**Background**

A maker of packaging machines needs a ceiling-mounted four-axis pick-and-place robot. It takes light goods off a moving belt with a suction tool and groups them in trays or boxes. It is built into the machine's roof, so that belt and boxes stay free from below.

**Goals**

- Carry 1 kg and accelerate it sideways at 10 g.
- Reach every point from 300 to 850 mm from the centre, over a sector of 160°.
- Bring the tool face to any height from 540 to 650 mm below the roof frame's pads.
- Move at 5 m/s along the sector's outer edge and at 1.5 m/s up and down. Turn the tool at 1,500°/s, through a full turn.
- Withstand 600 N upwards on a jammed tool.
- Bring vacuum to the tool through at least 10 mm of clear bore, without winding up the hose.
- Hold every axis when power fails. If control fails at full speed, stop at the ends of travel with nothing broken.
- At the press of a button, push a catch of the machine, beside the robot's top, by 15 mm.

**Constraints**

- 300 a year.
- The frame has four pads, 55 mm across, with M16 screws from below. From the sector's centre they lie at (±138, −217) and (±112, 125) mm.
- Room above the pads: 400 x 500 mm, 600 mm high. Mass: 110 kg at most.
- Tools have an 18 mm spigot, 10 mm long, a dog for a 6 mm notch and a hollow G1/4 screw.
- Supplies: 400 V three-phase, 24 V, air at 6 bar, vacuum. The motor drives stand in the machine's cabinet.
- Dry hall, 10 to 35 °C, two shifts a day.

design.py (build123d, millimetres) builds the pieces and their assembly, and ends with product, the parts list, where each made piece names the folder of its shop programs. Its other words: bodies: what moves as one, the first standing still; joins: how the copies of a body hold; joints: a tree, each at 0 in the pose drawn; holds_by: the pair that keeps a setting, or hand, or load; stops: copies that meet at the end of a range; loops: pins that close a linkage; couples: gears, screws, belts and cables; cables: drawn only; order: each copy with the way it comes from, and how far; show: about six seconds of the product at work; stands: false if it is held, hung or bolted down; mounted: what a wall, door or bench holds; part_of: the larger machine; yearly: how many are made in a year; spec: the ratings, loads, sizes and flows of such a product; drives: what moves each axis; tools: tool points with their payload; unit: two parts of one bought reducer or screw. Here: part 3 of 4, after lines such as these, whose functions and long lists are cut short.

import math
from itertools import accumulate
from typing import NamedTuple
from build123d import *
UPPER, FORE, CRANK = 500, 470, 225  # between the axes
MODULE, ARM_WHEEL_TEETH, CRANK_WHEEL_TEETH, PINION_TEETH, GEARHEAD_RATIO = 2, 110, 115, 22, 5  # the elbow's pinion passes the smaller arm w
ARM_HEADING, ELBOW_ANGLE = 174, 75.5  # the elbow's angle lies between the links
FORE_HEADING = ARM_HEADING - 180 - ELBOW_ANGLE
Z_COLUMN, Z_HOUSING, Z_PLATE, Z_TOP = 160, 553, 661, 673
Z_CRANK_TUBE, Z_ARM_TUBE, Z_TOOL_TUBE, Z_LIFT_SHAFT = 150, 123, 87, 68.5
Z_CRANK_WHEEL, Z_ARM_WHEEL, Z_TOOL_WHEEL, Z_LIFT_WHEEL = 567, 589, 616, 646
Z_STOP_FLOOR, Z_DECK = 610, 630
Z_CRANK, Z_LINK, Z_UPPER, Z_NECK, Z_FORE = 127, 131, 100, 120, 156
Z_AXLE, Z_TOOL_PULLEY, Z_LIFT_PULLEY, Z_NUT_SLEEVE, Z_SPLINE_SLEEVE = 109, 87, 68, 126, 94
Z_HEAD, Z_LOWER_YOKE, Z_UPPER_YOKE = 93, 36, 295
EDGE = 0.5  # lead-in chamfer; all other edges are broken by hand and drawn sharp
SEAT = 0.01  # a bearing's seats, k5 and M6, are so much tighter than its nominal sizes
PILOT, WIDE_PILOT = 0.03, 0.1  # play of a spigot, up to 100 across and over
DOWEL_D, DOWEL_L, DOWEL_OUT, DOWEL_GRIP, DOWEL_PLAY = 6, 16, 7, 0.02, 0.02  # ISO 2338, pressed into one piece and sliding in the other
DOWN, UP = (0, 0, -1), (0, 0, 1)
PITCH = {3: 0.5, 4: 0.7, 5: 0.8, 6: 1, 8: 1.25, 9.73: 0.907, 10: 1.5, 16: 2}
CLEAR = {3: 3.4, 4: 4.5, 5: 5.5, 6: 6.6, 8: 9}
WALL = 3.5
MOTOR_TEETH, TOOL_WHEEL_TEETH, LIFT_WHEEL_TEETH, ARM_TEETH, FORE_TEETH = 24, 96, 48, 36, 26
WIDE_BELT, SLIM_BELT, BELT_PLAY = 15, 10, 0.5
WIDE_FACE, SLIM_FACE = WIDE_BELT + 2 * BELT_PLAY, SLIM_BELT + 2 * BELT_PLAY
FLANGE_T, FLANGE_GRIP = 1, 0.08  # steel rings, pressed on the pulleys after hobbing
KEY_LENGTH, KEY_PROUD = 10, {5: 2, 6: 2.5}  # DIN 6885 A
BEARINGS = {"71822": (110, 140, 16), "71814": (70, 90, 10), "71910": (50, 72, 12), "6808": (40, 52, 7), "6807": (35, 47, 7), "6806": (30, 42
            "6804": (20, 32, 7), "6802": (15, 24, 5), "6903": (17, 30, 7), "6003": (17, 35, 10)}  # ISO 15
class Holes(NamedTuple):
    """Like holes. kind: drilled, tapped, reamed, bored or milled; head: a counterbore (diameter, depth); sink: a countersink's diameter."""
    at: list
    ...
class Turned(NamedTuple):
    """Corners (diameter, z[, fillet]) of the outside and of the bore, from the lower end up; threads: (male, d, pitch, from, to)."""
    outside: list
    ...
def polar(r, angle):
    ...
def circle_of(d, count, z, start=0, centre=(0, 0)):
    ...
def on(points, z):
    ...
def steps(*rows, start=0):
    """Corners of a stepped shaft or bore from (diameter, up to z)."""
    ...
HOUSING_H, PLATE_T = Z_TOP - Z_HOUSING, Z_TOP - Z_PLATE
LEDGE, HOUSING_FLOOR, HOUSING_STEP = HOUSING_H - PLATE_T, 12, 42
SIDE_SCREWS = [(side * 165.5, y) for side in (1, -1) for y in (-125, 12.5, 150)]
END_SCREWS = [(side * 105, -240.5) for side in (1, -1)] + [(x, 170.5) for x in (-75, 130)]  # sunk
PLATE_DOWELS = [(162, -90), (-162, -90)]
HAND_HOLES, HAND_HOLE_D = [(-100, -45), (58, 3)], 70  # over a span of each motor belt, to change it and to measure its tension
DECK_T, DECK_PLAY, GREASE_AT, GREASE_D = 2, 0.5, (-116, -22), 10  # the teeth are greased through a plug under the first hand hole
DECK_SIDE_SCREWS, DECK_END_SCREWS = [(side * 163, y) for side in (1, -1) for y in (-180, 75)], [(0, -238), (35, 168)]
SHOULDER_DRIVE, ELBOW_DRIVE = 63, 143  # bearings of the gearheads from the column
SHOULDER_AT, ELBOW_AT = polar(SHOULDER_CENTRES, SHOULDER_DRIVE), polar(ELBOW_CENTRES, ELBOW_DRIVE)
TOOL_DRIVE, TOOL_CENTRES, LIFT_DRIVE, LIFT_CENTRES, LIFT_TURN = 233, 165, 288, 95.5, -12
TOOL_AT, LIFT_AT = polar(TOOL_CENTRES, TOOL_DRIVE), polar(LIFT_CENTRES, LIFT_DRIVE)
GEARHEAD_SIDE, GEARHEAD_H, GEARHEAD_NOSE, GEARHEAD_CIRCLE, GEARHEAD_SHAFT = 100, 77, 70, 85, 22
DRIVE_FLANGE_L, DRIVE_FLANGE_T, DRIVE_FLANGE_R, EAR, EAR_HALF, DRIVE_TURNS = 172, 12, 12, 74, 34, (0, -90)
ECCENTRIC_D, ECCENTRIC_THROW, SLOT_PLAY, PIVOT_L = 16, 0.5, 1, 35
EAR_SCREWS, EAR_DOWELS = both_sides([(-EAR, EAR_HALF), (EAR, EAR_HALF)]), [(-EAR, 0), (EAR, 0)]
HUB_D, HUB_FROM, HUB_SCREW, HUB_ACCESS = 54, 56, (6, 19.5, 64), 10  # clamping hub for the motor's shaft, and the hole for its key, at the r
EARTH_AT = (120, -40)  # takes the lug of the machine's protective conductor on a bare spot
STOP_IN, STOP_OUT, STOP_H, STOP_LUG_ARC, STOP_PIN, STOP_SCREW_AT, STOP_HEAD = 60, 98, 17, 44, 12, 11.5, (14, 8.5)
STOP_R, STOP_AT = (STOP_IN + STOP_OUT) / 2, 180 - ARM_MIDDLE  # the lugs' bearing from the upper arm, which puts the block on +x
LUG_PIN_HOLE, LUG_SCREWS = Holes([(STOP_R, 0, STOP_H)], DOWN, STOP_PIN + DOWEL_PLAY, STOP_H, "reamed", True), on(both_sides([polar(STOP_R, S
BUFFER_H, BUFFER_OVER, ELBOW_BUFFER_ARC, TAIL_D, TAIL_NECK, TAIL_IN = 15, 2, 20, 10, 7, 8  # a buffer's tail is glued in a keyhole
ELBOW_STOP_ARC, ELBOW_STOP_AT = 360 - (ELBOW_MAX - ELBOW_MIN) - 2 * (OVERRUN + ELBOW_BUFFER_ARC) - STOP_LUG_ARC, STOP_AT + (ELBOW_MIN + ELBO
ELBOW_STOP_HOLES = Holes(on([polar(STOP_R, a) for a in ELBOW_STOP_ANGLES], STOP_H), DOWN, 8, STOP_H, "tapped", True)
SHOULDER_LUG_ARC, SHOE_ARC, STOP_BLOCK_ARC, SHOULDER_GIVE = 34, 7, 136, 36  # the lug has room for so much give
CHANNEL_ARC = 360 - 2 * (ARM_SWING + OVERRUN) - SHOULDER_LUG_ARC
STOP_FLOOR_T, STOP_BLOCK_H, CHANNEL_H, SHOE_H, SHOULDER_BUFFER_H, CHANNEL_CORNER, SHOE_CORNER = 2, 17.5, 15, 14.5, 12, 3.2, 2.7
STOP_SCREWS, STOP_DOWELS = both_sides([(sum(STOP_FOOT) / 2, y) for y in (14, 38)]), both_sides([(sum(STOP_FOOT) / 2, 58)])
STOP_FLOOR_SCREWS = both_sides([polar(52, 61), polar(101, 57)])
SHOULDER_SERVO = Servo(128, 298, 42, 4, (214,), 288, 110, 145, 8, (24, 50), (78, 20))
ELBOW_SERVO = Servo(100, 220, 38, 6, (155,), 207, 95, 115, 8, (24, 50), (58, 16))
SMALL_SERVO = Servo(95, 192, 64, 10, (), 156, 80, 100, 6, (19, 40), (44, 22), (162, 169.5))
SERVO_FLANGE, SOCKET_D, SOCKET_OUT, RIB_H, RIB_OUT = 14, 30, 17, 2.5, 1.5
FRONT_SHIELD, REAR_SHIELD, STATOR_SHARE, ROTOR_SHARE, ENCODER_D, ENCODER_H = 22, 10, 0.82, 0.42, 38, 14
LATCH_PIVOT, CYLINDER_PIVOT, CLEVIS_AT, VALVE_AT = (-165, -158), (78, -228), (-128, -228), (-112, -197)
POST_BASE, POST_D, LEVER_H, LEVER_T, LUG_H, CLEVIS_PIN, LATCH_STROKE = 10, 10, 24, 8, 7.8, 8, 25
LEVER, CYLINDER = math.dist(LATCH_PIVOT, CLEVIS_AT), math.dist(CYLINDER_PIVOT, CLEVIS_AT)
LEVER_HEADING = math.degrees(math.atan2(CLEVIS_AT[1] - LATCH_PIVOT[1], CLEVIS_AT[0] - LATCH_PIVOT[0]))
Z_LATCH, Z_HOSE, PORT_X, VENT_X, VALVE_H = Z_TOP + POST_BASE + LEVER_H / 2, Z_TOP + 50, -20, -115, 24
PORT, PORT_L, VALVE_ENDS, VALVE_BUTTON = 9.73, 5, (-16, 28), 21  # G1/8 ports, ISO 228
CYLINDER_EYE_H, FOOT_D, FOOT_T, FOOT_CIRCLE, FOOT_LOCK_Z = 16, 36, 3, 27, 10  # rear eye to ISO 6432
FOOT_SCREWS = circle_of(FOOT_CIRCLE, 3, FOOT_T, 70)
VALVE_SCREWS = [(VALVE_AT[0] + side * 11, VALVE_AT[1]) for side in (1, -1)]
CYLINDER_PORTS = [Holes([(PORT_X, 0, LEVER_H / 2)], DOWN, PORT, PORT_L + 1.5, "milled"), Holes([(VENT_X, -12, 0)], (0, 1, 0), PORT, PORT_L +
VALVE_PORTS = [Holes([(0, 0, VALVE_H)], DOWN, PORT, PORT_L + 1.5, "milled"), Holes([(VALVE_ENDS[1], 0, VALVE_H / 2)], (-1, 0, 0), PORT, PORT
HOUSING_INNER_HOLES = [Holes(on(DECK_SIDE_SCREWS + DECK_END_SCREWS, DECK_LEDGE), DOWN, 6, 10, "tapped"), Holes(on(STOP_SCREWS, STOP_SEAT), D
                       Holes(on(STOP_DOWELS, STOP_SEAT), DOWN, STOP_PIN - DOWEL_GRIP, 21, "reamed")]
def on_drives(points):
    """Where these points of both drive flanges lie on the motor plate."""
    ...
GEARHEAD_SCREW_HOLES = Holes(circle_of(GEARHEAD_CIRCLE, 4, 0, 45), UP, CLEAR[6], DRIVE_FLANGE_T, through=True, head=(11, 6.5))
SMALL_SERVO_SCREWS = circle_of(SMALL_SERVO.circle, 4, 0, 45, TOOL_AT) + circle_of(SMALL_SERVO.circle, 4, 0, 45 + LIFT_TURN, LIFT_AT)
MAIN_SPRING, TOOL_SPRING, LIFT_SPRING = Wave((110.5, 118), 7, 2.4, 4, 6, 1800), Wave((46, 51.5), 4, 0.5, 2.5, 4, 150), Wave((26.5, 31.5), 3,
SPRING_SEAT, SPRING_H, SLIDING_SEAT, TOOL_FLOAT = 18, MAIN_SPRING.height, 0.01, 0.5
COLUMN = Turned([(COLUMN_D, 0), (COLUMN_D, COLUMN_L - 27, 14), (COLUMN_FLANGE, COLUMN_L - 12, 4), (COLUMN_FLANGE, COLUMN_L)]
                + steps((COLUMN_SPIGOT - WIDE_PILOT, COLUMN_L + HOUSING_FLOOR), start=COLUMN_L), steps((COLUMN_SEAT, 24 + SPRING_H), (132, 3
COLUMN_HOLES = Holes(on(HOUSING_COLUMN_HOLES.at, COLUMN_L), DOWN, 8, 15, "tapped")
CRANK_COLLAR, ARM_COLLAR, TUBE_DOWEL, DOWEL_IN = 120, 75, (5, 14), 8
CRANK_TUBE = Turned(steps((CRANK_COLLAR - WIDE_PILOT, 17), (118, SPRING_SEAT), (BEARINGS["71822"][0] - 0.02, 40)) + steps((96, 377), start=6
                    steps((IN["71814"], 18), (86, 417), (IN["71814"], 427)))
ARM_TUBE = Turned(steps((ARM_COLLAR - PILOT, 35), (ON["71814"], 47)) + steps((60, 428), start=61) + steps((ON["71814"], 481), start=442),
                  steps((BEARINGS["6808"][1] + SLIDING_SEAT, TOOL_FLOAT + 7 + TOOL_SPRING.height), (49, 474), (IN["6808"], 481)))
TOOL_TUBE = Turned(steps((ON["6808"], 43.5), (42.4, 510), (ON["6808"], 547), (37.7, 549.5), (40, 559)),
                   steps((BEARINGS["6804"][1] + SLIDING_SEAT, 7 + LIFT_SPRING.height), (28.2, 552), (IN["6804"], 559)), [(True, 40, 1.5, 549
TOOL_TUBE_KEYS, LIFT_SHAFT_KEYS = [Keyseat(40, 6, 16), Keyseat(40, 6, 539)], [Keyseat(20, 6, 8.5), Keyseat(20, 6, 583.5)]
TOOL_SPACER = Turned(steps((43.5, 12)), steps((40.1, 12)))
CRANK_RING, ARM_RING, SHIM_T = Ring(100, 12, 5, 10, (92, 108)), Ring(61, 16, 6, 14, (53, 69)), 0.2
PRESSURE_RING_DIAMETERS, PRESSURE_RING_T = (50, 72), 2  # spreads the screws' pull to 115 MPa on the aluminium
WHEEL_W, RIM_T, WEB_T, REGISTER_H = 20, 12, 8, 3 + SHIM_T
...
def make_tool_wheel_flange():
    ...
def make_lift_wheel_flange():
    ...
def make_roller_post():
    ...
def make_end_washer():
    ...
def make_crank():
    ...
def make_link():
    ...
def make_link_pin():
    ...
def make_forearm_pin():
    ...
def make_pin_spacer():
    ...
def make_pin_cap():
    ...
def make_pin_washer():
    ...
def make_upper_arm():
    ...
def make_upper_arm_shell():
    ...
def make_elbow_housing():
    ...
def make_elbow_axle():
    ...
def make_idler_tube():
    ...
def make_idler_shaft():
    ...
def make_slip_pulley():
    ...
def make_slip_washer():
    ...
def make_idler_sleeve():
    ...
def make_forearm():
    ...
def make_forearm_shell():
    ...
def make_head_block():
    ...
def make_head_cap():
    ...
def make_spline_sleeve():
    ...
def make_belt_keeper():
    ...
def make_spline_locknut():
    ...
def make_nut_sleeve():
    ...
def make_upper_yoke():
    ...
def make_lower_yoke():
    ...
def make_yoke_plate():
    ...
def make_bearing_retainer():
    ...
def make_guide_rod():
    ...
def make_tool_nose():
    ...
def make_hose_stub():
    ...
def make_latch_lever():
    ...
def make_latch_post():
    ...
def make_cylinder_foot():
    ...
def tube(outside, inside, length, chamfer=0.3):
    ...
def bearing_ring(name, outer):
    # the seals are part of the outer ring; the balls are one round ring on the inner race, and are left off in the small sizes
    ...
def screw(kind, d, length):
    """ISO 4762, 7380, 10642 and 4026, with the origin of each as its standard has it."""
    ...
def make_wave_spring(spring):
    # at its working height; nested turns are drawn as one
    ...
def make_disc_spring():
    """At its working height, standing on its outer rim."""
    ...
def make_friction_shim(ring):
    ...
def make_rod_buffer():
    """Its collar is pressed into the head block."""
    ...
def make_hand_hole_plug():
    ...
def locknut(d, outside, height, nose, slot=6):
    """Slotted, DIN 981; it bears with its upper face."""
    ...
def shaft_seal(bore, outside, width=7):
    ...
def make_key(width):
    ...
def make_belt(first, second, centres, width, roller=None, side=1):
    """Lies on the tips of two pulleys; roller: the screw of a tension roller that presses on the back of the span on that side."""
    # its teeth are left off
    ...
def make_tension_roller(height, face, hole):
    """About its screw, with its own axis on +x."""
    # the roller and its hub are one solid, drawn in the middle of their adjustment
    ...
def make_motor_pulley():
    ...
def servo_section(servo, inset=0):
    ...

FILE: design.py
def make_servo_case(servo):
    body, front, bore = servo.body, -servo.side / 2, STATOR_SHARE * servo.side
    flute = servo.circle / 2 / math.sqrt(2) - servo.screw - 0.5
    with BuildPart() as part:
        slab(servo_section(servo), 0, body)
        loft([Pos(0, 0, z) * servo_section(servo, inset) for z, inset in ((body, 1), (body + 0.6 * servo.cap, 0.45 * servo.taper), (servo.length - 3, servo.taper))])
        slab(servo_section(servo, servo.taper + 3), servo.length - 3, servo.length)
        slab(band(-flute + 1, flute - 1, front, 0), body, min(servo.socket + 16, servo.length - 2))
        for z in servo.ribs:
            slab(band(-flute + 1, flute - 1, front - RIB_OUT, front), z, z + RIB_H)
        for z in (*servo.seams, body - 0.6):
            slab(band(-80, 80) - servo_section(servo, 0.6), z, z + 0.6, Mode.SUBTRACT)
        with BuildSketch(Plane.XY.offset(SERVO_FLANGE)):
            with GridLocations(2 * flute + 40, 2 * flute + 40, 2, 2):
                RectangleRounded(40, 40, servo.screw)
        extrude(amount=servo.length, mode=Mode.SUBTRACT)
        slab(disc(0, 0, servo.pilot / 2 - PILOT / 2), -3, 0)
        drill(Holes(circle_of(servo.circle, 4, 0, 45), UP, CLEAR[servo.screw], SERVO_FLANGE, through=True))
        # M23 hybrid socket on its swivel, pointing up, with a dust cap
        with Locations(Plane.XZ.offset(-front - 8) * Pos(0, servo.socket - 13)):
            Cylinder(13, 22, align=(Align.CENTER, Align.CENTER, Align.MIN))
        add(Plane.XZ.offset(-front + 4) * Pos(0, servo.socket) * tube(SOCKET_D, 0, 26, 3))
        add(Pos(0, front - SOCKET_OUT, servo.socket) * plain_turned(Turned(steps((21, 21), (23, 31), (25, 35))), 1))
        # rooms of stator, brake and encoder, and the way of the leads
        revolve(half_section((0, -3), (servo.shaft[0] / 2 + 0.05, -3), (servo.shaft[0] / 2 + 0.05, FRONT_SHIELD), (bore / 2, FRONT_SHIELD), (bore / 2, body - REAR_SHIELD),
                             (6.05, body - REAR_SHIELD), (6.05, body), (servo.room, body), (servo.room, servo.length - 7), (0, servo.length - 7)), Axis.Z, mode=Mode.SUBTRACT)
        drill(Holes([(0, 0, servo.socket - 15)], (0, -1, 0), 16, -front + 10, through=True), Holes([(*servo.lead, body)], DOWN, 6, REAR_SHIELD, through=True))
    return part.part


def make_servo_rotor(servo, keyed=False):
    d, out = servo.shaft
    with BuildPart() as part:
        revolve(section(Turned(steps((d, FRONT_SHIELD + 0.2), (ROTOR_SHARE * servo.side, servo.body - REAR_SHIELD - 0.2), (12, servo.encoder + 8), start=-out))), Axis.Z)
        if keyed:
            slab(band(0, d / 2 + KEY_PROUD[6], -3, 3), 3 - out, -6)
    return part.part


def make_stator(servo):
    """Iron and potted winding, shrunk into the case."""
    return tube(STATOR_SHARE * servo.side, ROTOR_SHARE * servo.side + 1.5, servo.body - REAR_SHIELD - FRONT_SHIELD, 1)


def make_brake(servo):
    d, height = servo.brake
    return plain_turned(Turned(steps((d, height - 8), (d - 6, height - 4), (d, height)), steps((12.2, height))))


def make_encoder():
    return plain_turned(Turned(steps((ENCODER_D, ENCODER_H)), steps((12.2, ENCODER_H))))


def make_crank_wheel():
    with BuildPart() as part:
        revolve(section(CRANK_WHEEL), Axis.Z)
        drill(*CRANK_WHEEL_HOLES)
        cut_teeth(CRANK_GEAR)
    return part.part


def make_arm_wheel():
    with BuildPart() as part:
        revolve(section(ARM_WHEEL), Axis.Z)
        drill(*ARM_WHEEL_HOLES)
        cut_teeth(ARM_GEAR)
    return part.part


def make_pinion():
    with BuildPart() as part:
        revolve(section(PINION), Axis.Z)
        cut_keyway(GEARHEAD_SHAFT, 6, PINION.length)
        drill(PINION_SCREW)
        cut_teeth(PINION_GEAR)
    return part.part


def make_gearhead_case(servo):
    with BuildPart() as part:
        with BuildSketch(Plane.XY.offset(DRIVE_FLANGE_T)):
            RectangleRounded(GEARHEAD_SIDE, GEARHEAD_SIDE, 3)
        extrude(amount=GEARHEAD_H - DRIVE_FLANGE_T)
        if servo.side > GEARHEAD_SIDE:
            slab(servo_section(servo), GEARHEAD_H - 20, GEARHEAD_H)
        slab(disc(0, 0, GEARHEAD_NOSE / 2 - PILOT / 2), -43, DRIVE_FLANGE_T)
        revolve(half_section((0, -43), (15.05, -43), (15.05, 4), (31, 4), (31, 45), (18.05, 45), (18.05, HUB_FROM - 1), (HUB_D / 2 + 1, HUB_FROM - 1),
                             (HUB_D / 2 + 1, GEARHEAD_H - 4), (servo.pilot / 2, GEARHEAD_H - 4), (servo.pilot / 2, GEARHEAD_H), (0, GEARHEAD_H)), Axis.Z, mode=Mode.SUBTRACT)
        drill(*gearhead_holes(servo), Holes([(0, *HUB_SCREW[1:])], (1, 0, 0), HUB_ACCESS, 70, through=True))
    return part.part


def gearhead_holes(servo):
    return [Holes(on(GEARHEAD_SCREW_HOLES.at, DRIVE_FLANGE_T), UP, 6, 15, "tapped"), Holes(circle_of(servo.circle, 4, GEARHEAD_H, 45), DOWN, servo.screw, 14, "tapped")]


def make_gearhead_output(z_pinion):
    low = z_pinion - Z_TOP
    with BuildPart() as part:
        revolve(section(Turned(steps((GEARHEAD_SHAFT, low + PINION.length), (30, 4.1), (60, 22), start=low))), Axis.Z)
        slab(band(0, GEARHEAD_SHAFT / 2 + KEY_PROUD[6], -3, 3), low + 4, low + PINION.length - 5)
    return part.part


def make_gearhead_input():
    with BuildPart() as part:
        revolve(section(Turned(steps((48, 44.9), (36, HUB_FROM), (HUB_D, GEARHEAD_H - 5), start=22.1))), Axis.Z)
        slab(band(-0.75, 0.75, 0, HUB_D), HUB_FROM - 10, GEARHEAD_H, Mode.SUBTRACT)
        drill(Holes([(0, 0, GEARHEAD_H - 5)], DOWN, SHOULDER_SERVO.shaft[0] + 0.01, 46, "bored"),
              Holes([(HUB_D / 2, *HUB_SCREW[1:])], (-1, 0, 0), CLEAR[5], HUB_D / 2, through=True, head=(9.5, HUB_D / 2 - HUB_SCREW[0])),
              Holes([(0, *HUB_SCREW[1:])], (-1, 0, 0), 5, HUB_D / 2, "tapped", True))
    return part.part


def make_ball_screw():
    # the ball track is left off
    shoulder = Z_UPPER_YOKE - Z_SCREW_END
    with BuildPart() as part:
        revolve(section(Turned(steps((BALL_SCREW_D, shoulder), (JOURNAL, shoulder + YOKE_H - 0.3)))), Axis.Z)
        slab(band(-10, 0.8 - JOURNAL / 2), shoulder + 2, shoulder + 10, Mode.SUBTRACT)
        drill(Holes([(0, 0, shoulder + YOKE_H - 0.3)], DOWN, 4, 7, "tapped"))
    return part.part


def make_ball_nut():
    with BuildPart() as part:
        revolve(section(Turned(steps((33, BALL_NUT_L), (24, BALL_NUT_L + 10)), steps((BALL_SCREW_D + 0.06, BALL_NUT_L + 10)))), Axis.Z)
        drill(Holes(circle_of(25, 2, 0), UP, 3, 4))  # for a face spanner
    return part.part


def spline_section(play=0):
    with BuildSketch() as sketch:
        Circle(SPINDLE_D / 2 + play)
        with PolarLocations(SPINDLE_D / 2 + 0.6, 2, 90):
            Circle(2 - play, mode=Mode.SUBTRACT)
    return sketch.sketch


def make_spindle():
    low, high = Z_LOWER_YOKE + YOKE_H - Z_SPINDLE, Z_UPPER_YOKE + UPPER_YOKE_FLOOR + FLOAT - Z_SPINDLE
    with BuildPart() as part:
        revolve(section(Turned(steps(SPINDLE_TAIL, (17, SPINDLE_L)), steps((SPINDLE_BORE, SPINDLE_L)))), Axis.Z)
        slab(spline_section() - disc(0, 0, 8), low, high)
    return part.part


def make_spline_nut():
    with BuildPart() as part:
        revolve(section(Turned(steps((SPLINE_NUT_D, SPLINE_NUT_L)))), Axis.Z)
        slab(spline_section(0.03), 0, SPLINE_NUT_L, Mode.SUBTRACT)
    return part.part


def along_cylinder(piece):
    return Rot(0, -90, 0) * plain_turned(piece)


def make_cylinder_barrel():
    """From its rear eye along -x."""
    with BuildPart() as part:
        add(along_cylinder(Turned(steps((16, 10), (24, 30), (21, 105), (24, 126), (20, 148), start=4))))
        Cylinder(9, CYLINDER_EYE_H)
        with Locations((VENT_X, 0, 0), (PORT_X, 0, 0)):
            Box(16, 24, LEVER_H)
        Cylinder(CLEVIS_PIN / 2 + 0.03, LEVER_H, mode=Mode.SUBTRACT)
        revolve(Rot(0, -90, 0) * half_section((0, 32), (9.55, 32), (9.55, 42 + LATCH_STROKE), (4.05, 42 + LATCH_STROKE), (4.05, 148), (0, 148)), Axis.X, mode=Mode.SUBTRACT)
        drill(*CYLINDER_PORTS)
    return part.part


def make_cylinder_rod():
    """With its clevis, ISO 8140, and the clevis's locknut."""
    with BuildPart() as part:
        add(along_cylinder(Turned(steps((19, 42), (8, CYLINDER - 38), (13, CYLINDER - 32), (14, CYLINDER - 20), start=32))))
        with BuildSketch(Plane.YZ.offset(38 - CYLINDER)):
            RegularPolygon(6.5, 6, major_radius=False)
        extrude(amount=6.5)
        slab(around((-CYLINDER, 0, 8), (14 - CYLINDER, 0, 8)), -8, 8)
        slab(band(-CYLINDER - 10, 16 - CYLINDER), -4, 4, Mode.SUBTRACT)
        slab(disc(-CYLINDER, 0, CLEVIS_PIN / 2 - SEAT), -8, 8, Mode.SUBTRACT)
    return part.part


def make_elbow_fitting(height):
    """Push-in, for 8 mm hose along -x."""
    with BuildPart() as part:
        revolve(section(Turned(steps((PORT, 0), (11, height + 5), start=-PORT_L))), Axis.Z)
        with BuildSketch():
            RegularPolygon(7.5, 6)
        extrude(amount=5)
        add(Pos(0, 0, height) * along_cylinder(Turned(steps((10, 8), (12, 17)))))
        drill(Holes([(-17, 0, height)], (1, 0, 0), 8.1, 10, "milled"))
    return part.part


def make_supply_fitting():
    """Push-in, for the machine's 8 mm hose."""
    with BuildPart() as part:
        revolve(section(Turned(steps((PORT, 0), (12, 16), start=-PORT_L), steps((5, 6), (8.1, 16), start=-PORT_L))), Axis.Z)
        with BuildSketch():
            RegularPolygon(7.5, 6)
            Circle(5, mode=Mode.SUBTRACT)
        extrude(amount=5)
    return part.part


def make_silencer():
    return plain_turned(Turned(steps((PORT, 0), (12, 2.5), start=-PORT_L)))


def make_valve():
    with BuildPart() as part:
        slab(band(*VALVE_ENDS, -9, 9), 0, VALVE_H)
        chamfer(part.edges().filter_by(Axis.Z), 1.5)
        slab(disc(VALVE_BUTTON, 0, 4), VALVE_H, VALVE_H + 4)
        drill(*VALVE_PORTS, Holes([(x - VALVE_AT[0], 0, 0) for x, _ in VALVE_SCREWS], UP, CLEAR[3], VALVE_H, through=True))
    return part.part


# ================================================================ places
def at(x=0, y=0, z=0, turn=0, flip=False):
    return Location((x, y, z), (0, 0, turn)) * Rot(180 if flip else 0, 0, 0)


def each(frame, points, z, piece, flip=False):
    return [frame * at(p[0], p[1], z, flip=flip) * piece for p in points]


def stacked(frame, heights, piece):
    return [frame * at(z=z) * piece for z in heights]


def keyed(frame, z, seat):
    return frame * at(keyseat_floor(seat), 0, z + seat.z)


def pinion_turn(drive, wheel_heading, wheel_teeth):
    """So that a tooth of the pinion stands in a gap of its wheel."""
    return drive + 180 + (drive - wheel_heading) % (360 / wheel_teeth) * wheel_teeth / PINION_TEETH + 180 / PINION_TEETH


def spot(frame, x=0, y=0, z=0):
    return [round(v, 3) for v in (frame * Pos(x, y, z)).position]


def heading(angle, length=1):
    return [*(round(v, 4) for v in polar(length, angle)), 0]


FRAME, ARM, CRANK_FRAME = at(), at(turn=ARM_HEADING), at(turn=FORE_HEADING)
FOREARM, LINK = at(*polar(UPPER, ARM_HEADING), turn=FORE_HEADING), at(*polar(CRANK, FORE_HEADING), turn=ARM_HEADING)
HEAD, SCREW_AXIS = FOREARM * at(FORE), FOREARM * at(SCREW_X)
LEVER_FRAME, CYLINDER_FRAME = at(*LATCH_PIVOT, Z_TOP + POST_BASE + 0.1, LEVER_HEADING), at(*CYLINDER_PIVOT, Z_LATCH + 0.1)
PINION_TURNS = [pinion_turn(SHOULDER_DRIVE, ARM_HEADING, ARM_WHEEL_TEETH), pinion_turn(ELBOW_DRIVE, FORE_HEADING, CRANK_WHEEL_TEETH)]
GEARS = [at(*p, turn=turn) for p, turn in zip((SHOULDER_AT, ELBOW_AT), PINION_TURNS)]
PINIONS = [frame * at(z=z) for frame, z in zip(GEARS, Z_PINIONS)]
DRIVE_FLANGES = [at(*p, Z_TOP, turn) for p, turn in zip((SHOULDER_AT, ELBOW_AT), DRIVE_TURNS)]
GEARHEADS = [at(*p, Z_TOP, 90) for p in (SHOULDER_AT, ELBOW_AT)]
SHOULDER_MOTOR, ELBOW_MOTOR = (at(*p, Z_TOP + GEARHEAD_H) for p in (SHOULDER_AT, ELBOW_AT))
SMALL_MOTORS = [at(*LIFT_AT, Z_TOP, LIFT_TURN), at(*TOOL_AT, Z_TOP)]
MOTOR_PULLEYS = [frame * at(z=z - Z_TOP) for frame, z in zip(SMALL_MOTORS, (Z_LIFT_WHEEL + LIFT_HUB, Z_TOOL_WHEEL + TOOL_HUB))]
MOTORS = list(zip([SHOULDER_MOTOR, ELBOW_MOTOR] + SMALL_MOTORS, [SHOULDER_SERVO, ELBOW_SERVO, SMALL_SERVO, SMALL_SERVO]))
Z_FLOOR, Z_CAP, BELT_UP = Z_FORE + WALL, Z_FORE + FORE_H, FLANGE_T + BELT_PLAY
Z_FORE_PULLEYS, Z_CRANK_WEB, Z_ARM_WEB = (Z_FLOOR, Z_FLOOR + ROLLER_POST.length), Z_CRANK_WHEEL + CRANK_WEB, Z_ARM_WHEEL + ARM_WEB
Z_CRANK_TOP, Z_ARM_TOP, Z_TOOL_TOP = Z_CRANK_TUBE + CRANK_TUBE.length, Z_ARM_TUBE + ARM_TUBE.length, Z_TOOL_TUBE + TOOL_TUBE.length
Z_YOKE_TOP, Z_RETAINER, Z_WASHER = Z_UPPER_YOKE + YOKE_H, Z_LOWER_YOKE + YOKE_H, Z_LIFT_WHEEL + LIFT_WHEEL.length
WIDE_ROLLERS = [ARM * at(x, y, Z_UPPER + z - post - WIDE_ROLLER_H, turn) for (x, y, z), post, turn in zip(UPPER_ROLLERS, (0, ROLLER_POST.length), (180, 0))]
SLIM_ROLLERS = [FOREARM * at(*p, z, turn) for p, z, turn in zip(FORE_ROLLERS, Z_FORE_PULLEYS, (180, 0))]
SHOULDER_LUG, STOP_LUG = ARM * at(z=Z_ARM_WEB + WEB_T, turn=STOP_AT), ARM * at(z=Z_ARM_WEB, turn=STOP_AT, flip=True)
STOP_BLOCK, ELBOW_STOP = at(z=Z_STOP_FLOOR + STOP_FLOOR_T), CRANK_FRAME * at(z=Z_CRANK_WEB + WEB_T, turn=ELBOW_STOP_AT)
SLIP_HUB, KEEPER_FRAME = FOREARM * at(z=Z_LIFT_SHAFT), HEAD * at(z=Z_SPLINE_SLEEVE + SPLINE_SLEEVE.length + KEEPER_T, flip=True)
NOSE_FRAME, FOOT_FRAME = HEAD * at(z=Z_NOSE, turn=NOTCH_AT), at(*CYLINDER_PIVOT, Z_TOP)
# the pulleys with pressed flanges: their axis, the height of the lower flange, their body and their name
WIDE_PULLEYS = [(FRAME, Z_TOOL_PULLEY, "tool shaft", "Shoulder tool pulley"), (FRAME, Z_LIFT_PULLEY, "lift shaft", "Shoulder lift pulley"),
                (FOREARM, Z_TOOL_PULLEY, "tool idler", "Elbow tool pulley"), (FOREARM, Z_LIFT_PULLEY, "lift idler", "Elbow lift pulley")]
SLIM_PULLEYS = [(FOREARM, Z_FORE_PULLEYS[0], "tool idler", "Idler tube"), (FOREARM, Z_FORE_PULLEYS[1], "lift idler", "Slip pulley"),
                (SCREW_AXIS, Z_FORE_PULLEYS[1], "nut sleeve", "Nut sleeve")]
# each size of bearing: its axis, its height, and the bodies and seats of its inner and outer ring
BEARING_SEATS = {
    "71822": [(FRAME, z, "crank", "Crank tube-1", "frame", "Column-1") for z in (Z_CRANK_TUBE + SPRING_SEAT + SPRING_H, Z_COLUMN + COLUMN.length - 16)],
    "71814": [(FRAME, z, "upper arm", "Arm tube-1", "crank", "Crank tube-1") for z in (Z_CRANK_TUBE + 8, Z_CRANK_TOP - 10)],
    "6808": [(FRAME, z, "tool shaft", "Tool tube-1", "upper arm", "Arm tube-1") for z in (Z_ARM_TUBE + TOOL_FLOAT, Z_ARM_TOP - 7)],
    "6804": [(FRAME, z, "lift shaft", "Lift shaft-1", "tool shaft", "Tool tube-1") for z in (Z_TOOL_TUBE, Z_TOOL_TOP - 7)],
    "71910": [(FOREARM, z, "forearm", "Elbow axle-1", "upper arm", "Elbow housing-1") for z in (Z_NECK, Z_NECK + 16)],
    "6806": [(FOREARM, z, "tool idler", "Idler tube-1", "forearm", "Elbow axle-1") for z in (Z_AXLE, Z_AXLE + AXLE.length - 7)]
    + [(SCREW_AXIS, z, "nut sleeve", "Nut sleeve-1", "forearm", "Head block-1") for z in (Z_NUT_SLEEVE, Z_HEAD + BLOCK_TOP - 7)],
    "6802": [(FOREARM, z, "lift idler", "Idler shaft-1", "tool idler", "Idler tube-1") for z in (Z_TOOL_PULLEY, Z_TOOL_PULLEY + IDLER_TUBE.length - 5)],
    "6807": [(HEAD, z, "spline sleeve", "Spline sleeve-1", "forearm", "Head block-1") for z in (Z_SPLINE_SLEEVE + SPLINE_LOCKNUT.length, Z_HEAD + BLOCK_TOP - 7)],
    "6003": [(HEAD, Z_RETAINER - 10, "spindle", "Spindle-1", "carriage", "Lower yoke-1")],
    "6903": [(HEAD, Z_UPPER_YOKE + UPPER_YOKE_FLOOR + FLOAT, "spindle", "Spindle-1", "carriage", "Upper yoke-1")]}


def rings(name, outer):
    ring = bearing_ring(name, outer)
    return [frame * at(z=z) * ring for frame, z, *_ in BEARING_SEATS[name]]


def flanges(pulleys, face, ring):
    return [frame * place * ring for frame, z, *_ in pulleys for place in (at(z=z), at(z=z + face + 2 * FLANGE_T, flip=True))]


def buffers(stop, arc, pad):
    return [stop * at(z=BUFFER_OVER, turn=arc / 2) * pad, stop * at(z=BUFFER_OVER + BUFFER_H, turn=-arc / 2, flip=True) * pad]


def tube_dowels(frame, ring, bottom, top):
    dowel = tube(TUBE_DOWEL[0], 0, TUBE_DOWEL[1], EDGE)
    return stacked(frame * at(*ring.dowel(0)[0]), (top - DOWEL_IN, bottom + DOWEL_IN - TUBE_DOWEL[1]), dowel)


if __name__ == "__main__":
    pinion, washer, shoe, roller_post = make_pinion(), make_end_washer(), make_stop_shoe(), make_roller_post()
    small_case, small_rotor, encoder, motor_pulley = make_servo_case(SMALL_SERVO), make_servo_rotor(SMALL_SERVO, True), make_encoder(), make_motor_pulley()
    drive_flange, sun, key6, key5, stop_pin = make_drive_flange(), make_gearhead_input(), make_key(6), make_key(5), tube(STOP_PIN, 0, 40, 1)
    short_screw, end_screw, key_set, rod_screw, foot_screw = screw(4762, 5, 16), screw(7380, 6, 16), screw(4026, 4, 4), screw(7380, 4, 12), screw(4762, 4, 10)

    bush, wiper, eccentric = tube(BUSH_D + 0.04, ROD_D + 0.1, BUSH_L), tube(WIPER_D + 0.4, ROD_D + 0.06, WIPER_H), make_eccentric_bush()
    wide_roller, slim_roller = make_tension_roller(WIDE_ROLLER_H, WIDE_FACE, 6.4), make_tension_roller(SLIM_ROLLER_H, SLIM_FACE, 6)
    upper_belt = make_belt(ARM_TEETH, ARM_TEETH, UPPER, WIDE_BELT, UPPER_ROLLERS[0])
    small_stator, brake, plug = make_stator(SMALL_SERVO), make_brake(SMALL_SERVO), tube(HUB_ACCESS + 0.2, 0, 4, EDGE)
    big_screw, small_screw, sunk_screw, lug_screw, SIDEWAYS = screw(4762, 8, 25), screw(4762, 6, 25), screw(10642, 8, 20), screw(4762, 8, 30), Rot(0, 90, 0)
    dowel, thin_screw, disc_spring = tube(DOWEL_D, 0, DOWEL_L, EDGE), screw(10642, 3, 8), make_disc_spring()
    sunk_cap_screw, slim_flange, thrust_washer = screw(4762, 6, 16), make_slim_flange(), flat_ring((THRUST_D, PIN_NOSE + 0.2), THRUST_T)
    assembly = Compound(children=[
        at(z=Z_HOUSING) * make_gear_housing(),  # Gear housing-1
        at(z=Z_PLATE) * make_motor_plate(),  # Motor plate-1
        at(z=Z_COLUMN) * make_column(),  # Column-1
        *each(FRAME, COLUMN_HOLES.at, Z_HOUSING + HOUSING_FLOOR, big_screw),  # Column screw
        *each(FRAME, SIDE_SCREWS, Z_TOP, small_screw),  # Plate screw
        *each(FRAME, END_SCREWS, Z_TOP - 6.5, sunk_cap_screw),  # Sunk plate screw
        *each(FRAME, PLATE_DOWELS, Z_PLATE + DOWEL_OUT - DOWEL_L, dowel),  # Plate dowel
        *[frame * drive_flange for frame in DRIVE_FLANGES],  # Drive flange
        *each(FRAME, on_drives(EAR_DOWELS[:1]), Z_PLATE, tube(DOWEL_D, 0, PIVOT_L, EDGE)),  # Pivot dowel
        *each(FRAME, on_drives(EAR_DOWELS[1:]), Z_PLATE, tube(DOWEL_D, 0, PLATE_T + DRIVE_FLANGE_T, EDGE)),  # Eccentric dowel
        *[frame * at(EAR - ECCENTRIC_THROW) * eccentric for frame in DRIVE_FLANGES],  # Eccentric bush
        *each(FRAME, on_drives(EAR_SCREWS), Z_TOP + DRIVE_FLANGE_T, tube(16, 8.4, 1.6, 0)),  # Drive flange washer
        *each(FRAME, on_drives(EAR_SCREWS), Z_TOP + DRIVE_FLANGE_T + 1.6, big_screw),  # Drive flange screw
        *each(FRAME, HAND_HOLES, Z_TOP, make_hand_hole_plug()),  # Hand hole plug
        at(z=Z_DECK) * make_deck(),  # Deck-1
        *each(FRAME, DECK_SIDE_SCREWS + DECK_END_SCREWS, Z_DECK + DECK_T, screw(7380, 6, 10)),  # Deck screw
        at(*GREASE_AT, Z_DECK - 1) * tube(GREASE_D + 0.2, 0, 4, EDGE),  # Grease plug-1
        STOP_BLOCK * make_stop_block(),  # Stop block-1
        *each(STOP_BLOCK, STOP_SCREWS, STOP_BLOCK_H - STOP_HEAD[1], big_screw),  # Stop screw
        *each(FRAME, STOP_DOWELS, Z_STOP_FLOOR - HOUSING_INNER_HOLES[2].depth, stop_pin),  # Stop dowel
        STOP_BLOCK * make_stop_buffer(),  # Stop buffer-1
        *[STOP_BLOCK * at(turn=side * (CHANNEL_ARC - SHOE_ARC) / 2) * shoe for side in (1, -1)],  # Stop shoe
        at(z=Z_STOP_FLOOR) * make_stop_floor(),  # Stop floor-1
        *each(FRAME, STOP_FLOOR_SCREWS, Z_STOP_FLOOR, thin_screw, True),  # Stop floor screw
        at(*EARTH_AT, Z_TOP) * tube(12, 6.4, 1.6, 0),  # Earth washer-1
        at(*EARTH_AT, Z_TOP + 1.6) * screw(4762, 6, 12),  # Earth screw-1
        GEARHEADS[0] * make_gearhead_case(SHOULDER_SERVO),  # Shoulder gearhead-1
        GEARS[0] * at(z=Z_TOP) * make_gearhead_output(Z_PINIONS[0]),  # Shoulder gearhead output-1
        GEARHEADS[0] * sun,  # Shoulder gearhead input-1
        GEARHEADS[1] * make_gearhead_case(ELBOW_SERVO),  # Elbow gearhead-1
        GEARS[1] * at(z=Z_TOP) * make_gearhead_output(Z_PINIONS[1]),  # Elbow gearhead output-1
        GEARHEADS[1] * sun,  # Elbow gearhead input-1
        *[frame * Pos(HUB_SCREW) * SIDEWAYS * short_screw for frame in GEARHEADS],  # Hub screw
        *[frame * Pos(servo.side / 2 - 4, *HUB_SCREW[1:]) * SIDEWAYS * plug for frame, servo in zip(GEARHEADS, (SHOULDER_SERVO, ELBOW_SERVO))],  # Hub plug
        *[s for frame in DRIVE_FLANGES for s in each(frame, GEARHEAD_SCREW_HOLES.at, GEARHEAD_SCREW_HOLES.head[1], sunk_cap_screw, True)],  # Gearhead screw
        *[frame * pinion for frame in PINIONS],  # Pinion
        *[frame * at(GEARHEAD_SHAFT / 2 + KEY_PROUD[6] + 5, 0, PINION_SCREW.at[0][2]) * SIDEWAYS * screw(4026, 5, 5) for frame in PINIONS],  # Pinion set screw
        SHOULDER_MOTOR * make_servo_case(SHOULDER_SERVO),  # Shoulder motor-1
        SHOULDER_MOTOR * make_servo_rotor(SHOULDER_SERVO),  # Shoulder rotor-1
        SHOULDER_MOTOR * at(z=FRONT_SHIELD) * make_stator(SHOULDER_SERVO),  # Shoulder stator-1
        SHOULDER_MOTOR * at(z=SHOULDER_SERVO.body) * make_brake(SHOULDER_SERVO),  # Shoulder brake-1
        SHOULDER_MOTOR * at(z=SHOULDER_SERVO.encoder) * encoder,  # Shoulder encoder-1
        ELBOW_MOTOR * make_servo_case(ELBOW_SERVO),  # Elbow motor-1
        ELBOW_MOTOR * make_servo_rotor(ELBOW_SERVO),  # Elbow rotor-1
        ELBOW_MOTOR * at(z=FRONT_SHIELD) * make_stator(ELBOW_SERVO),  # Elbow stator-1
        ELBOW_MOTOR * at(z=ELBOW_SERVO.body) * make_brake(ELBOW_SERVO),  # Elbow brake-1
        ELBOW_MOTOR * at(z=ELBOW_SERVO.encoder) * encoder,  # Elbow encoder-1
        *[s for frame, servo in MOTORS[:2] for s in each(frame, circle_of(servo.circle, 4, 0, 45), SERVO_FLANGE, big_screw)],  # Large motor screw
        *[frame * small_case for frame in SMALL_MOTORS],  # Belt motor
        *[frame * small_rotor for frame in SMALL_MOTORS],  # Belt motor rotor
        *[frame * at(z=FRONT_SHIELD) * small_stator for frame in SMALL_MOTORS],  # Belt motor stator
        *[frame * at(z=SMALL_SERVO.body) * brake for frame in SMALL_MOTORS],  # Belt motor brake
        *[frame * at(z=SMALL_SERVO.encoder) * encoder for frame in SMALL_MOTORS],  # Belt motor encoder
        *each(FRAME, SMALL_SERVO_SCREWS, Z_TOP + SERVO_FLANGE, tube(10, 5.3, 1, 0)),  # Belt motor washer
        *each(FRAME, SMALL_SERVO_SCREWS, Z_TOP + SERVO_FLANGE + 1, screw(4762, 5, 25)),  # Belt motor screw
        *[frame * motor_pulley for frame in MOTOR_PULLEYS],  # Motor pulley
        *[frame * at(MOTOR_KEY_TOP + 4, 0, MOTOR_PULLEY_SCREW.at[0][2]) * SIDEWAYS * key_set for frame in MOTOR_PULLEYS],  # Motor set screw
        at(z=Z_LIFT_WHEEL + LIFT_HUB + BELT_UP, turn=LIFT_DRIVE) * make_belt(LIFT_WHEEL_TEETH, MOTOR_TEETH, LIFT_CENTRES, SLIM_BELT),  # Lift motor belt-1
        at(z=Z_TOOL_WHEEL + TOOL_HUB + BELT_UP, turn=TOOL_DRIVE) * make_belt(TOOL_WHEEL_TEETH, MOTOR_TEETH, TOOL_CENTRES, SLIM_BELT),  # Tool motor belt-1
        at(*LATCH_PIVOT, Z_TOP) * make_latch_post(),  # Latch post-1
        at(*LATCH_PIVOT, Z_TOP + LATCH_POST.length) * tube(12, 6.4, 1.6, 0),  # Latch washer-1
        at(*LATCH_PIVOT, Z_TOP + LATCH_POST.length + 1.6) * screw(7380, 6, 45),  # Latch screw-1
        FOOT_FRAME * make_cylinder_foot(),  # Cylinder foot-1
        *each(FOOT_FRAME, FOOT_SCREWS, FOOT_T, foot_screw),  # Foot screw
        FOOT_FRAME * at(CLEVIS_PIN / 2 + 10, 0, FOOT_LOCK_Z) * SIDEWAYS * foot_screw,  # Foot lock screw-1
        FOOT_FRAME * at(z=0.3) * plain_turned(Turned(steps((CLEVIS_PIN, 30), (14, 33)))),  # Cylinder pin-1
        LEVER_FRAME * make_latch_lever(),  # Latch lever-1
        LEVER_FRAME * Pos(LEVER_SIDE_HOLES.at[0]) * Rot(90, 0, 0) * screw(7380, 6, 8),  # Latch pad-1
        LEVER_FRAME * Pos(LEVER_SIDE_HOLES.at[1]) * Rot(90, 0, 0) * at(z=20 - LEVER_T) * screw(4026, 6, 20),  # Latch stud-1
        CYLINDER_FRAME * make_cylinder_barrel(),  # Latch cylinder-1
        CYLINDER_FRAME * make_cylinder_rod(),  # Latch cylinder rod-1
        CYLINDER_FRAME * at(-CYLINDER, 0, -9) * tube(CLEVIS_PIN, 0, 18),  # Clevis pin-1
        CYLINDER_FRAME * at(VENT_X, -12) * Rot(90, 0, 0) * make_silencer(),  # Silencer-1
        CYLINDER_FRAME * at(PORT_X, 0, LEVER_H / 2) * make_elbow_fitting(Z_HOSE - Z_LATCH - LEVER_H / 2),  # Cylinder fitting-1
        at(*VALVE_AT, Z_TOP) * make_valve(),  # Latch valve-1
        at(*VALVE_AT, Z_TOP + VALVE_H, 170) * make_elbow_fitting(Z_HOSE - Z_TOP - VALVE_H),  # Valve fitting-1
        at(*VALVE_AT, Z_TOP) * Pos(VALVE_PORTS[1].at[0]) * SIDEWAYS * make_supply_fitting(),  # Supply fitting-1
        *each(FRAME, VALVE_SCREWS, Z_TOP + VALVE_H, screw(4762, 3, 30)),  # Valve screw
        at(z=Z_COLUMN) * shaft_seal(CRANK_COLLAR, 140),  # Column seal-1
        CRANK_FRAME * at(z=Z_CRANK_TUBE) * make_crank_tube(),  # Crank tube-1
        at(z=Z_CRANK_TUBE + SPRING_SEAT) * make_wave_spring(MAIN_SPRING),  # Wave spring-1
        at(z=Z_COLUMN + COLUMN.length) * make_crank_spacer(),  # Crank spacer-1
        CRANK_FRAME * at(z=Z_CRANK_WHEEL) * make_crank_wheel(),  # Crank wheel-1
        *each(CRANK_FRAME, CRANK_RING.screws(0), Z_CRANK_WEB + WEB_T, screw(4762, 5, 25)),  # Wheel screw
        *stacked(CRANK_FRAME, (Z_CRANK_TOP, Z_CRANK_TUBE - SHIM_T), make_friction_shim(CRANK_RING)),  # Crank shim
        *tube_dowels(CRANK_FRAME, CRANK_RING, Z_CRANK_TUBE, Z_CRANK_TOP),  # Tube dowel
        ELBOW_STOP * make_elbow_stop(),  # Elbow stop-1
        *each(ELBOW_STOP, ELBOW_STOP_HOLES.at, -WEB_T, sunk_screw, True),  # Elbow stop screw
        *buffers(ELBOW_STOP, ELBOW_STOP_ARC, make_elbow_buffer()),  # Elbow buffer
        at(z=Z_CRANK_TUBE) * shaft_seal(ARM_COLLAR, 90),  # Crank seal-1
        CRANK_FRAME * at(z=Z_CRANK) * make_crank(),  # Crank-1
        *each(CRANK_FRAME, CRANK_RING.screws(0), Z_CRANK + CRANK_HOLES[0].head[1], screw(4762, 5, 35), True),  # Crank screw
        LINK * at(z=Z_LINK) * make_link(),  # Link-1
        LINK * at(z=Z_LINK_PIN) * make_link_pin(),  # Link pin-1
        LINK * at(z=Z_CRANK + KEEL, flip=True) * screw(7380, 8, 16),  # Pin screw-1
        LINK * at(z=Z_NEEDLE + NEEDLE_INNER_W) * make_pin_cap(),  # Pin cap-1
        LINK * at(z=Z_NEEDLE + NEEDLE_INNER_W + PIN_CAP.length) * screw(10642, 4, 10),  # Pin cap screw-1
        *each(LINK, EYES, Z_NEEDLE, tube(PIN_NOSE, PIN_D, NEEDLE_INNER_W)),  # Needle bearing inner
        *each(LINK, EYES, Z_LINK + EYE_SKIRT + THRUST_T, tube(NEEDLE_D, PIN_NOSE + 0.05, NEEDLE_OUTER_W)),  # Needle bearing outer
        *[w for z in (EYE_SKIRT, EYE_H - THRUST_T) for w in each(LINK, EYES, Z_LINK + z, thrust_washer)],  # Thrust washer
        LINK * at(UPPER, 0, Z_FLOOR - PIN_HEAD_IN - FOREARM_PIN_GRIP) * make_forearm_pin(),  # Forearm pin-1
        LINK * at(UPPER, 0, Z_FORE - PIN_DROP, flip=True) * make_pin_spacer(),  # Pin spacer-1
        LINK * at(UPPER, 0, Z_NEEDLE - PIN_WASHER.length) * make_pin_washer(),  # Pin washer-1
        LINK * at(UPPER, 0, Z_NEEDLE - PIN_WASHER.length, flip=True) * sunk_screw,  # Forearm pin screw-1
        ARM * at(z=Z_ARM_TUBE) * make_arm_tube(),  # Arm tube-1
        at(z=Z_CRANK_TOP) * make_arm_spacer(),  # Arm spacer-1
        ARM * at(z=Z_ARM_WHEEL) * make_arm_wheel(),  # Arm wheel-1
        *each(ARM, ARM_RING.screws(0), Z_ARM_WEB + WEB_T, screw(4762, 6, 30)),  # Arm wheel screw
        *stacked(ARM, (Z_ARM_TOP, Z_ARM_TUBE - SHIM_T), make_friction_shim(ARM_RING)),  # Arm shim
        *tube_dowels(ARM, ARM_RING, Z_ARM_TUBE, Z_ARM_TOP),  # Tube dowel
        ARM * at(*polar(STOP_R, STOP_AT), Z_ARM_WEB + WEB_T / 2 - 20) * stop_pin,  # Stop pin-1
        SHOULDER_LUG * make_shoulder_lug(),  # Shoulder lug-1
        STOP_LUG * make_stop_lug(),  # Stop lug-1
        *each(STOP_LUG, LUG_SCREWS, STOP_H - STOP_HEAD[1], lug_screw),  # Lug screw
        ARM * at(z=Z_UPPER) * make_upper_arm(),  # Upper arm-1
        ARM * at(z=Z_UPPER + UPPER_PADS - PRESSURE_RING_T) * make_pressure_ring(),  # Pressure ring-1
        *each(ARM, ARM_RING.screws(0), Z_UPPER + UPPER_PADS - PRESSURE_RING_T, screw(4762, 6, 35), True),  # Shoulder screw
        ARM * at(z=Z_UPPER) * make_upper_arm_shell(),  # Upper arm shell-1
        *each(ARM, SHELL_HOLES[0].at, Z_UPPER - DEEP_SCALLOP_SEAT, screw(4762, 4, 30), True),  # Long shell screw
        *each(ARM, SHELL_HOLES[1].at, Z_UPPER - SCALLOP_SEAT, screw(4762, 4, 25), True),  # Shell screw
        *each(ARM, SHELL_DOWELS, Z_UPPER - DOWEL_OUT, dowel),  # Shell dowel
        ARM * at(z=Z_TOOL_PULLEY + BELT_UP) * upper_belt,  # Upper arm belt-1
        ARM * at(UPPER, 0, Z_LIFT_PULLEY + BELT_UP + WIDE_BELT, 180, flip=True) * upper_belt,  # Upper arm belt-2
        *[frame * wide_roller for frame in WIDE_ROLLERS],  # Wide roller
        WIDE_ROLLERS[0] * at(flip=True) * screw(4762, 6, 30),  # Wide roller screw-1
        WIDE_ROLLERS[1] * at(flip=True) * screw(4762, 6, 45),  # Long wide roller screw-1
        WIDE_ROLLERS[1] * at(z=WIDE_ROLLER_H) * roller_post,  # Roller post-1
        *flanges(WIDE_PULLEYS, WIDE_FACE, make_wide_flange()),  # Wide flange
        ARM * at(UPPER, 0, Z_NECK) * make_elbow_housing(),  # Elbow housing-1
        *each(ARM * at(UPPER), NECK_HOLES.at, Z_UPPER + UPPER_PADS, screw(4762, 4, 20), True),  # Elbow housing screw
        FOREARM * at(z=Z_NECK + NECK.length - 7) * shaft_seal(75, 85),  # Elbow seal-1
        at(z=Z_TOOL_TUBE) * make_tool_tube(),  # Tool tube-1
        *stacked(FRAME, (Z_ARM_TUBE + TOOL_FLOAT - TOOL_SPACER.length, Z_ARM_TOP), make_tool_spacer()),  # Tool spacer
        ARM * at(z=Z_ARM_TUBE + TOOL_FLOAT + BEARINGS["6808"][2]) * make_wave_spring(TOOL_SPRING),  # Tool wave spring-1
        at(z=Z_TOOL_TUBE + BEARINGS["6804"][2]) * make_wave_spring(LIFT_SPRING),  # Lift wave spring-1
        at(z=Z_TOOL_WHEEL) * make_tool_wheel(),  # Tool wheel-1
        at(z=Z_TOOL_WHEEL + TOOL_HUB) * make_tool_wheel_flange(),  # Tool wheel flange-1
        at(z=Z_TOOL_TOP - 1, flip=True) * locknut(40, 58, 9, 50),  # Tool locknut-1
        at(z=Z_TOOL_PULLEY) * make_shoulder_tool_pulley(),  # Shoulder tool pulley-1
        at(z=Z_LIFT_SHAFT) * make_lift_shaft(),  # Lift shaft-1
        at(z=Z_LIFT_WHEEL) * make_lift_wheel(),  # Lift wheel-1
        at(z=Z_LIFT_WHEEL + LIFT_HUB) * make_lift_wheel_flange(),  # Lift wheel flange-1
        at(z=Z_LIFT_PULLEY) * make_shoulder_lift_pulley(),  # Shoulder lift pulley-1
        *[keyed(FRAME, z, seat) * key6 for z, seats in ((Z_TOOL_TUBE, TOOL_TUBE_KEYS), (Z_LIFT_SHAFT, LIFT_SHAFT_KEYS)) for seat in seats],  # Shaft key
        *[keyed(FOREARM, z, seat) * key5 for z, seat in ((Z_TOOL_PULLEY, IDLER_TUBE_KEY), (Z_LIFT_SHAFT, IDLER_SHAFT_KEY))],  # Idler key
        *[frame * at(p.bore / 2 + KEY_PROUD[p.key] + 4, 0, Z_TOOL_PULLEY + p.holes[0].at[0][2]) * SIDEWAYS * key_set for frame, p in ((FRAME, SHOULDER_TOOL_PULLEY), (FOREARM, ELBOW_TOOL_PULLEY))],  # Pulley set screw
        at(z=Z_WASHER) * washer,  # End washer-1
        *[frame * at(z=Z_LIFT_PULLEY - END_WASHER_T) * washer for frame in (FRAME, FOREARM)],  # End washer
        at(z=Z_WASHER + END_WASHER_T) * end_screw,  # End screw-1
        *[frame * at(z=Z_LIFT_PULLEY - END_WASHER_T, flip=True) * end_screw for frame in (FRAME, FOREARM)],  # End screw
        FOREARM * at(z=Z_AXLE) * make_elbow_axle(),  # Elbow axle-1
        FOREARM * at(z=Z_AXLE) * locknut(50, 70, 11, 56.5),  # Elbow locknut-1
        *each(FOREARM, AXLE_HOLES.at, Z_FORE + AXLE_PAD, short_screw),  # Axle screw
        FOREARM * at(z=Z_TOOL_PULLEY) * make_idler_tube(),  # Idler tube-1
        FOREARM * at(z=Z_TOOL_PULLEY) * make_elbow_tool_pulley(),  # Elbow tool pulley-1
        SLIP_HUB * make_idler_shaft(),  # Idler shaft-1
        SLIP_HUB * at(z=SLIP_FROM) * make_slip_pulley(),  # Slip pulley-1
        *stacked(SLIP_HUB, (SLIP_STACK[0], SLIP_STACK[2]), flat_ring((LINING_D, SLIP_SHAFT + 0.2), LINING_T)),  # Friction lining
        SLIP_HUB * at(z=SLIP_STACK[3]) * make_slip_washer(),  # Slip washer-1
        SLIP_HUB * at(z=SLIP_STACK[4] + DISC_SPRING_H, flip=True) * disc_spring,  # Disc spring-1
        SLIP_HUB * at(z=SLIP_STACK[4] + DISC_SPRING_H) * disc_spring,  # Disc spring-2
        SLIP_HUB * at(z=SLIP_STACK[6], flip=True) * locknut(SLIP_SHAFT, *SLIP_NUT, slot=3),  # Slip nut-1
        FOREARM * at(z=Z_TOOL_PULLEY + BEARINGS["6802"][2]) * make_idler_sleeve(),  # Idler sleeve-1
        FOREARM * at(z=Z_LIFT_PULLEY) * make_elbow_lift_pulley(),  # Elbow lift pulley-1
        FOREARM * at(z=Z_FORE) * make_forearm(),  # Forearm-1
        FOREARM * at(z=Z_CAP) * make_forearm_shell(),  # Forearm shell-1
        *each(FOREARM, COVER_SCREWS, Z_FORE + COVER_SEAT, screw(4762, 4, 16), True),  # Forearm shell screw

        *each(FOREARM, COVER_DOWELS, Z_CAP + DOWEL_OUT - DOWEL_L, dowel),  # Forearm dowel
        FOREARM * at(z=Z_FORE_PULLEYS[0] + BELT_UP) * make_belt(FORE_TEETH, FORE_TEETH, FORE, SLIM_BELT, FORE_ROLLERS[0], -1),  # Forearm tool belt-1
        FOREARM * at(z=Z_FORE_PULLEYS[1] + BELT_UP) * make_belt(FORE_TEETH, FORE_TEETH, SCREW_X, SLIM_BELT, FORE_ROLLERS[1]),  # Forearm lift belt-1
        *[frame * slim_roller for frame in SLIM_ROLLERS],  # Slim roller
        FOREARM * at(*FORE_ROLLERS[0], Z_FORE, flip=True) * end_screw,  # Slim roller screw-1
        FOREARM * at(*FORE_ROLLERS[1], Z_FORE, flip=True) * screw(7380, 6, 30),  # Long slim roller screw-1
        FOREARM * at(*FORE_ROLLERS[1], Z_FLOOR) * roller_post,  # Roller post-2
        *flanges(SLIM_PULLEYS, SLIM_FACE, slim_flange),  # Slim flange
        HEAD * at(z=Z_FORE_PULLEYS[0]) * slim_flange,  # Slim flange-7
        KEEPER_FRAME * make_belt_keeper(),  # Belt keeper-1
        *each(KEEPER_FRAME, KEEPER_HOLES.at, 0, thin_screw, True),  # Keeper screw
        FOREARM * at(z=Z_HEAD) * make_head_block(),  # Head block-1
        *each(FOREARM, BLOCK_SCREWS, Z_FLOOR, screw(4762, 4, 25)),  # Head screw
        FOREARM * at(z=Z_CAP) * make_head_cap(),  # Head cap-1
        *each(FOREARM, CAP_SCREWS, Z_CAP + CAP_T, screw(10642, 3, 10)),  # Cap screw
        *[b for z in (Z_HEAD + WIPER_IN, Z_HEAD + BLOCK_H - BUSH_L) for b in each(HEAD, RODS, z, bush)],  # Rod bush
        *each(HEAD, RODS, Z_HEAD - ROD_BUFFER_H, make_rod_buffer()),  # Lower rod buffer
        *each(HEAD, RODS, Z_CAP + CAP_T - WIPER_IN, wiper),  # Rod buffer
        HEAD * at(z=Z_CAP + CAP_T) * tube(*SPINDLE_BUFFER, WIPER_H - WIPER_IN),  # Spindle buffer-1
        HEAD * at(z=Z_SPLINE_SLEEVE) * make_spline_sleeve(),  # Spline sleeve-1
        HEAD * at(z=Z_SPLINE_SLEEVE) * make_spline_nut(),  # Spline nut-1
        HEAD * at(z=Z_SPLINE_SLEEVE) * make_spline_locknut(),  # Spline locknut-1
        SCREW_AXIS * at(z=Z_NUT_SLEEVE) * make_nut_sleeve(),  # Nut sleeve-1
        SCREW_AXIS * at(z=Z_NUT_SLEEVE - BALL_NUT_L) * make_ball_nut(),  # Ball nut-1
        SCREW_AXIS * at(z=Z_SCREW_END) * make_ball_screw(),  # Ball screw-1
        HEAD * at(z=Z_UPPER_YOKE) * make_upper_yoke(),  # Upper yoke-1
        HEAD * at(z=Z_LOWER_YOKE) * make_lower_yoke(),  # Lower yoke-1
        *each(HEAD, RODS, Z_RETAINER - ROD_IN, make_guide_rod()),  # Guide rod
        *each(HEAD, RODS, Z_YOKE_TOP, rod_screw),  # Rod screw
        *each(HEAD, RODS, Z_LOWER_YOKE, rod_screw, True),  # Rod screw
        HEAD * at(z=Z_YOKE_TOP) * make_yoke_plate(),  # Yoke plate-1
        *each(HEAD, YOKE_PLATE_SCREWS, Z_YOKE_TOP + YOKE_PLATE_T, screw(4762, 3, 8)),  # Yoke plate screw
        SCREW_AXIS * at(z=Z_YOKE_TOP + YOKE_PLATE_T) * screw(7380, 4, 8),  # Journal screw-1
        SCREW_AXIS * at(0.8 - JOURNAL / 2 - 6, 0, Z_UPPER_YOKE + 6, 180) * SIDEWAYS * screw(4026, 4, 6),  # Journal set screw-1
        HEAD * at(z=Z_RETAINER) * make_bearing_retainer(),  # Bearing retainer-1
        *each(HEAD, RETAINER_HOLES.at, Z_RETAINER + RETAINER.length, screw(7380, 3, 8)),  # Retainer screw
        HEAD * at(z=Z_SPINDLE) * make_spindle(),  # Spindle-1
        NOSE_FRAME * make_tool_nose(),  # Tool nose-1
        NOSE_FRAME * at(-SPINDLE_TAIL[0] / 2 - 4, 0, NOSE_HOLES[0].at[0][2], 180) * SIDEWAYS * key_set,  # Nose set screw-1
        HEAD * at(z=Z_STUB) * make_hose_stub(),  # Hose stub-1
        HEAD * at(z=Z_STUB + STUB_SEAL[2] + 0.3, flip=True) * shaft_seal(*STUB_SEAL),  # Stub seal-1
        *rings("71822", False),  # Bearing 71822 inner
        *rings("71822", True),  # Bearing 71822 outer
        *rings("71814", False),  # Bearing 71814 inner
        *rings("71814", True),  # Bearing 71814 outer
        *rings("6808", False),  # Bearing 6808 inner
        *rings("6808", True),  # Bearing 6808 outer
        *rings("6804", False),  # Bearing 6804 inner
        *rings("6804", True),  # Bearing 6804 outer
        *rings("71910", False),  # Bearing 71910 inner
        *rings("71910", True),  # Bearing 71910 outer
        *rings("6806", False),  # Bearing 6806 inner
        *rings("6806", True),  # Bearing 6806 outer
        *rings("6802", False),  # Bearing 6802 inner
        *rings("6802", True),  # Bearing 6802 outer
        *rings("6807", False),  # Bearing 6807 inner
        *rings("6807", True),  # Bearing 6807 outer
        *rings("6003", False),  # Bearing 6003 inner
        *rings("6003", True),  # Bearing 6003 outer
        *rings("6903", False),  # Bearing 6903 inner
        *rings("6903", True),  # Bearing 6903 outer
    ])


# ================================================================ product
def copies(name, first, last=None):
    """copies("Pin", 3) is Pin-1 to Pin-3; copies("Pin", 2, 3) is Pin-2 and Pin-3."""
    return [f"{name}-{k}" for k in (range(1, first + 1) if last is None else range(first, last + 1))]


def one(*names):
    return [n if n[-1].isdigit() else f"{n}-1" for n in names]


def made(material, finish, *names):
    return {n: {"folder": n.lower().replace(" ", "_"), "material": material, "finish": finish} for n in names}


def thread(male, d, pitch, z0, z1):
    return {"male": male, "d": d, "pitch": pitch, "from": [0, 0, z0], "to": [0, 0, z1]}


def tapped(*sets):
    return [{"male": False, "d": h.d, "pitch": PITCH[h.d], "from": list(p), "to": [a + w * h.depth for a, w in zip(p, h.way)]} for h in sets for p in h.at]


def bought(name, finish, material, grams=None, **more):
    return {"bought": name, "finish": finish, "material": material, **({"grams": grams} if grams else {}), **more}


def motor(case, prefix, name, *grams):
    """One bought motor: its case, and the parts that it comes with."""
    parts = [(case, "black paint", "aluminium"), (f"{prefix} stator", "copper", "steel"), (f"{prefix} rotor", "steel", "steel"),
             (f"{prefix} encoder", "dark green plastic", "PBT-GF30"), (f"{prefix} brake", "blackened steel", "steel")]
    return {part: bought(name, finish, material, g) for (part, finish, material), g in zip(parts, grams)}


def gearhead(joint, servo, grams):
    name = f"planetary gearhead 5:1, 90 Nm, for a {servo.side} mm servo"
    return {f"{joint} gearhead": bought(name, "grey paint", "aluminium", grams, threads=tapped(*gearhead_holes(servo))),
            f"{joint} gearhead output": bought(name, "steel", "steel", 850),
            f"{joint} gearhead input": bought(name, "steel", "steel", 450, threads=[{"male": False, "d": 5, "pitch": PITCH[5], "from": [-0.75, *HUB_SCREW[1:]], "to": [-16, *HUB_SCREW[1:]]}])}


def bearing(name, k):
    return [f"Bearing {name} inner-{k}", f"Bearing {name} outer-{k}"]


def put(names, way=UP, travel=60):
    return {"put": one(*([names] if isinstance(names, str) else names)) if names[0] != "@" else [names], "from": list(way), "travel": travel}


def walked_on(name):
    """A slack belt, worked over the flanges while its pulleys are turned."""
    return {"put": one(name), "in_place": "threaded"}


def flanged_group(name, kind, k, *more):
    """The k-th pulley of its kind with its flanges."""
    return group(name.lower(), put(name), put(f"{kind} flange-{2 * k - 1}", DOWN, 130), put(f"{kind} flange-{2 * k}"), *more)


def group(name, *moves):
    return {"group": name, "steps": list(moves)}


def hinge(name, on_body, moves, frame, z, **more):
    return {"name": name, "type": "hinge", "on": on_body, "moves": moves, "at": spot(frame, z=z), "axis": [0, 0, 1], **more}


def belt(follows, drive, follower, driver, band_copy):
    return {"follows": follows, "drive": drive, "between": one(follower, driver), "belt": band_copy}
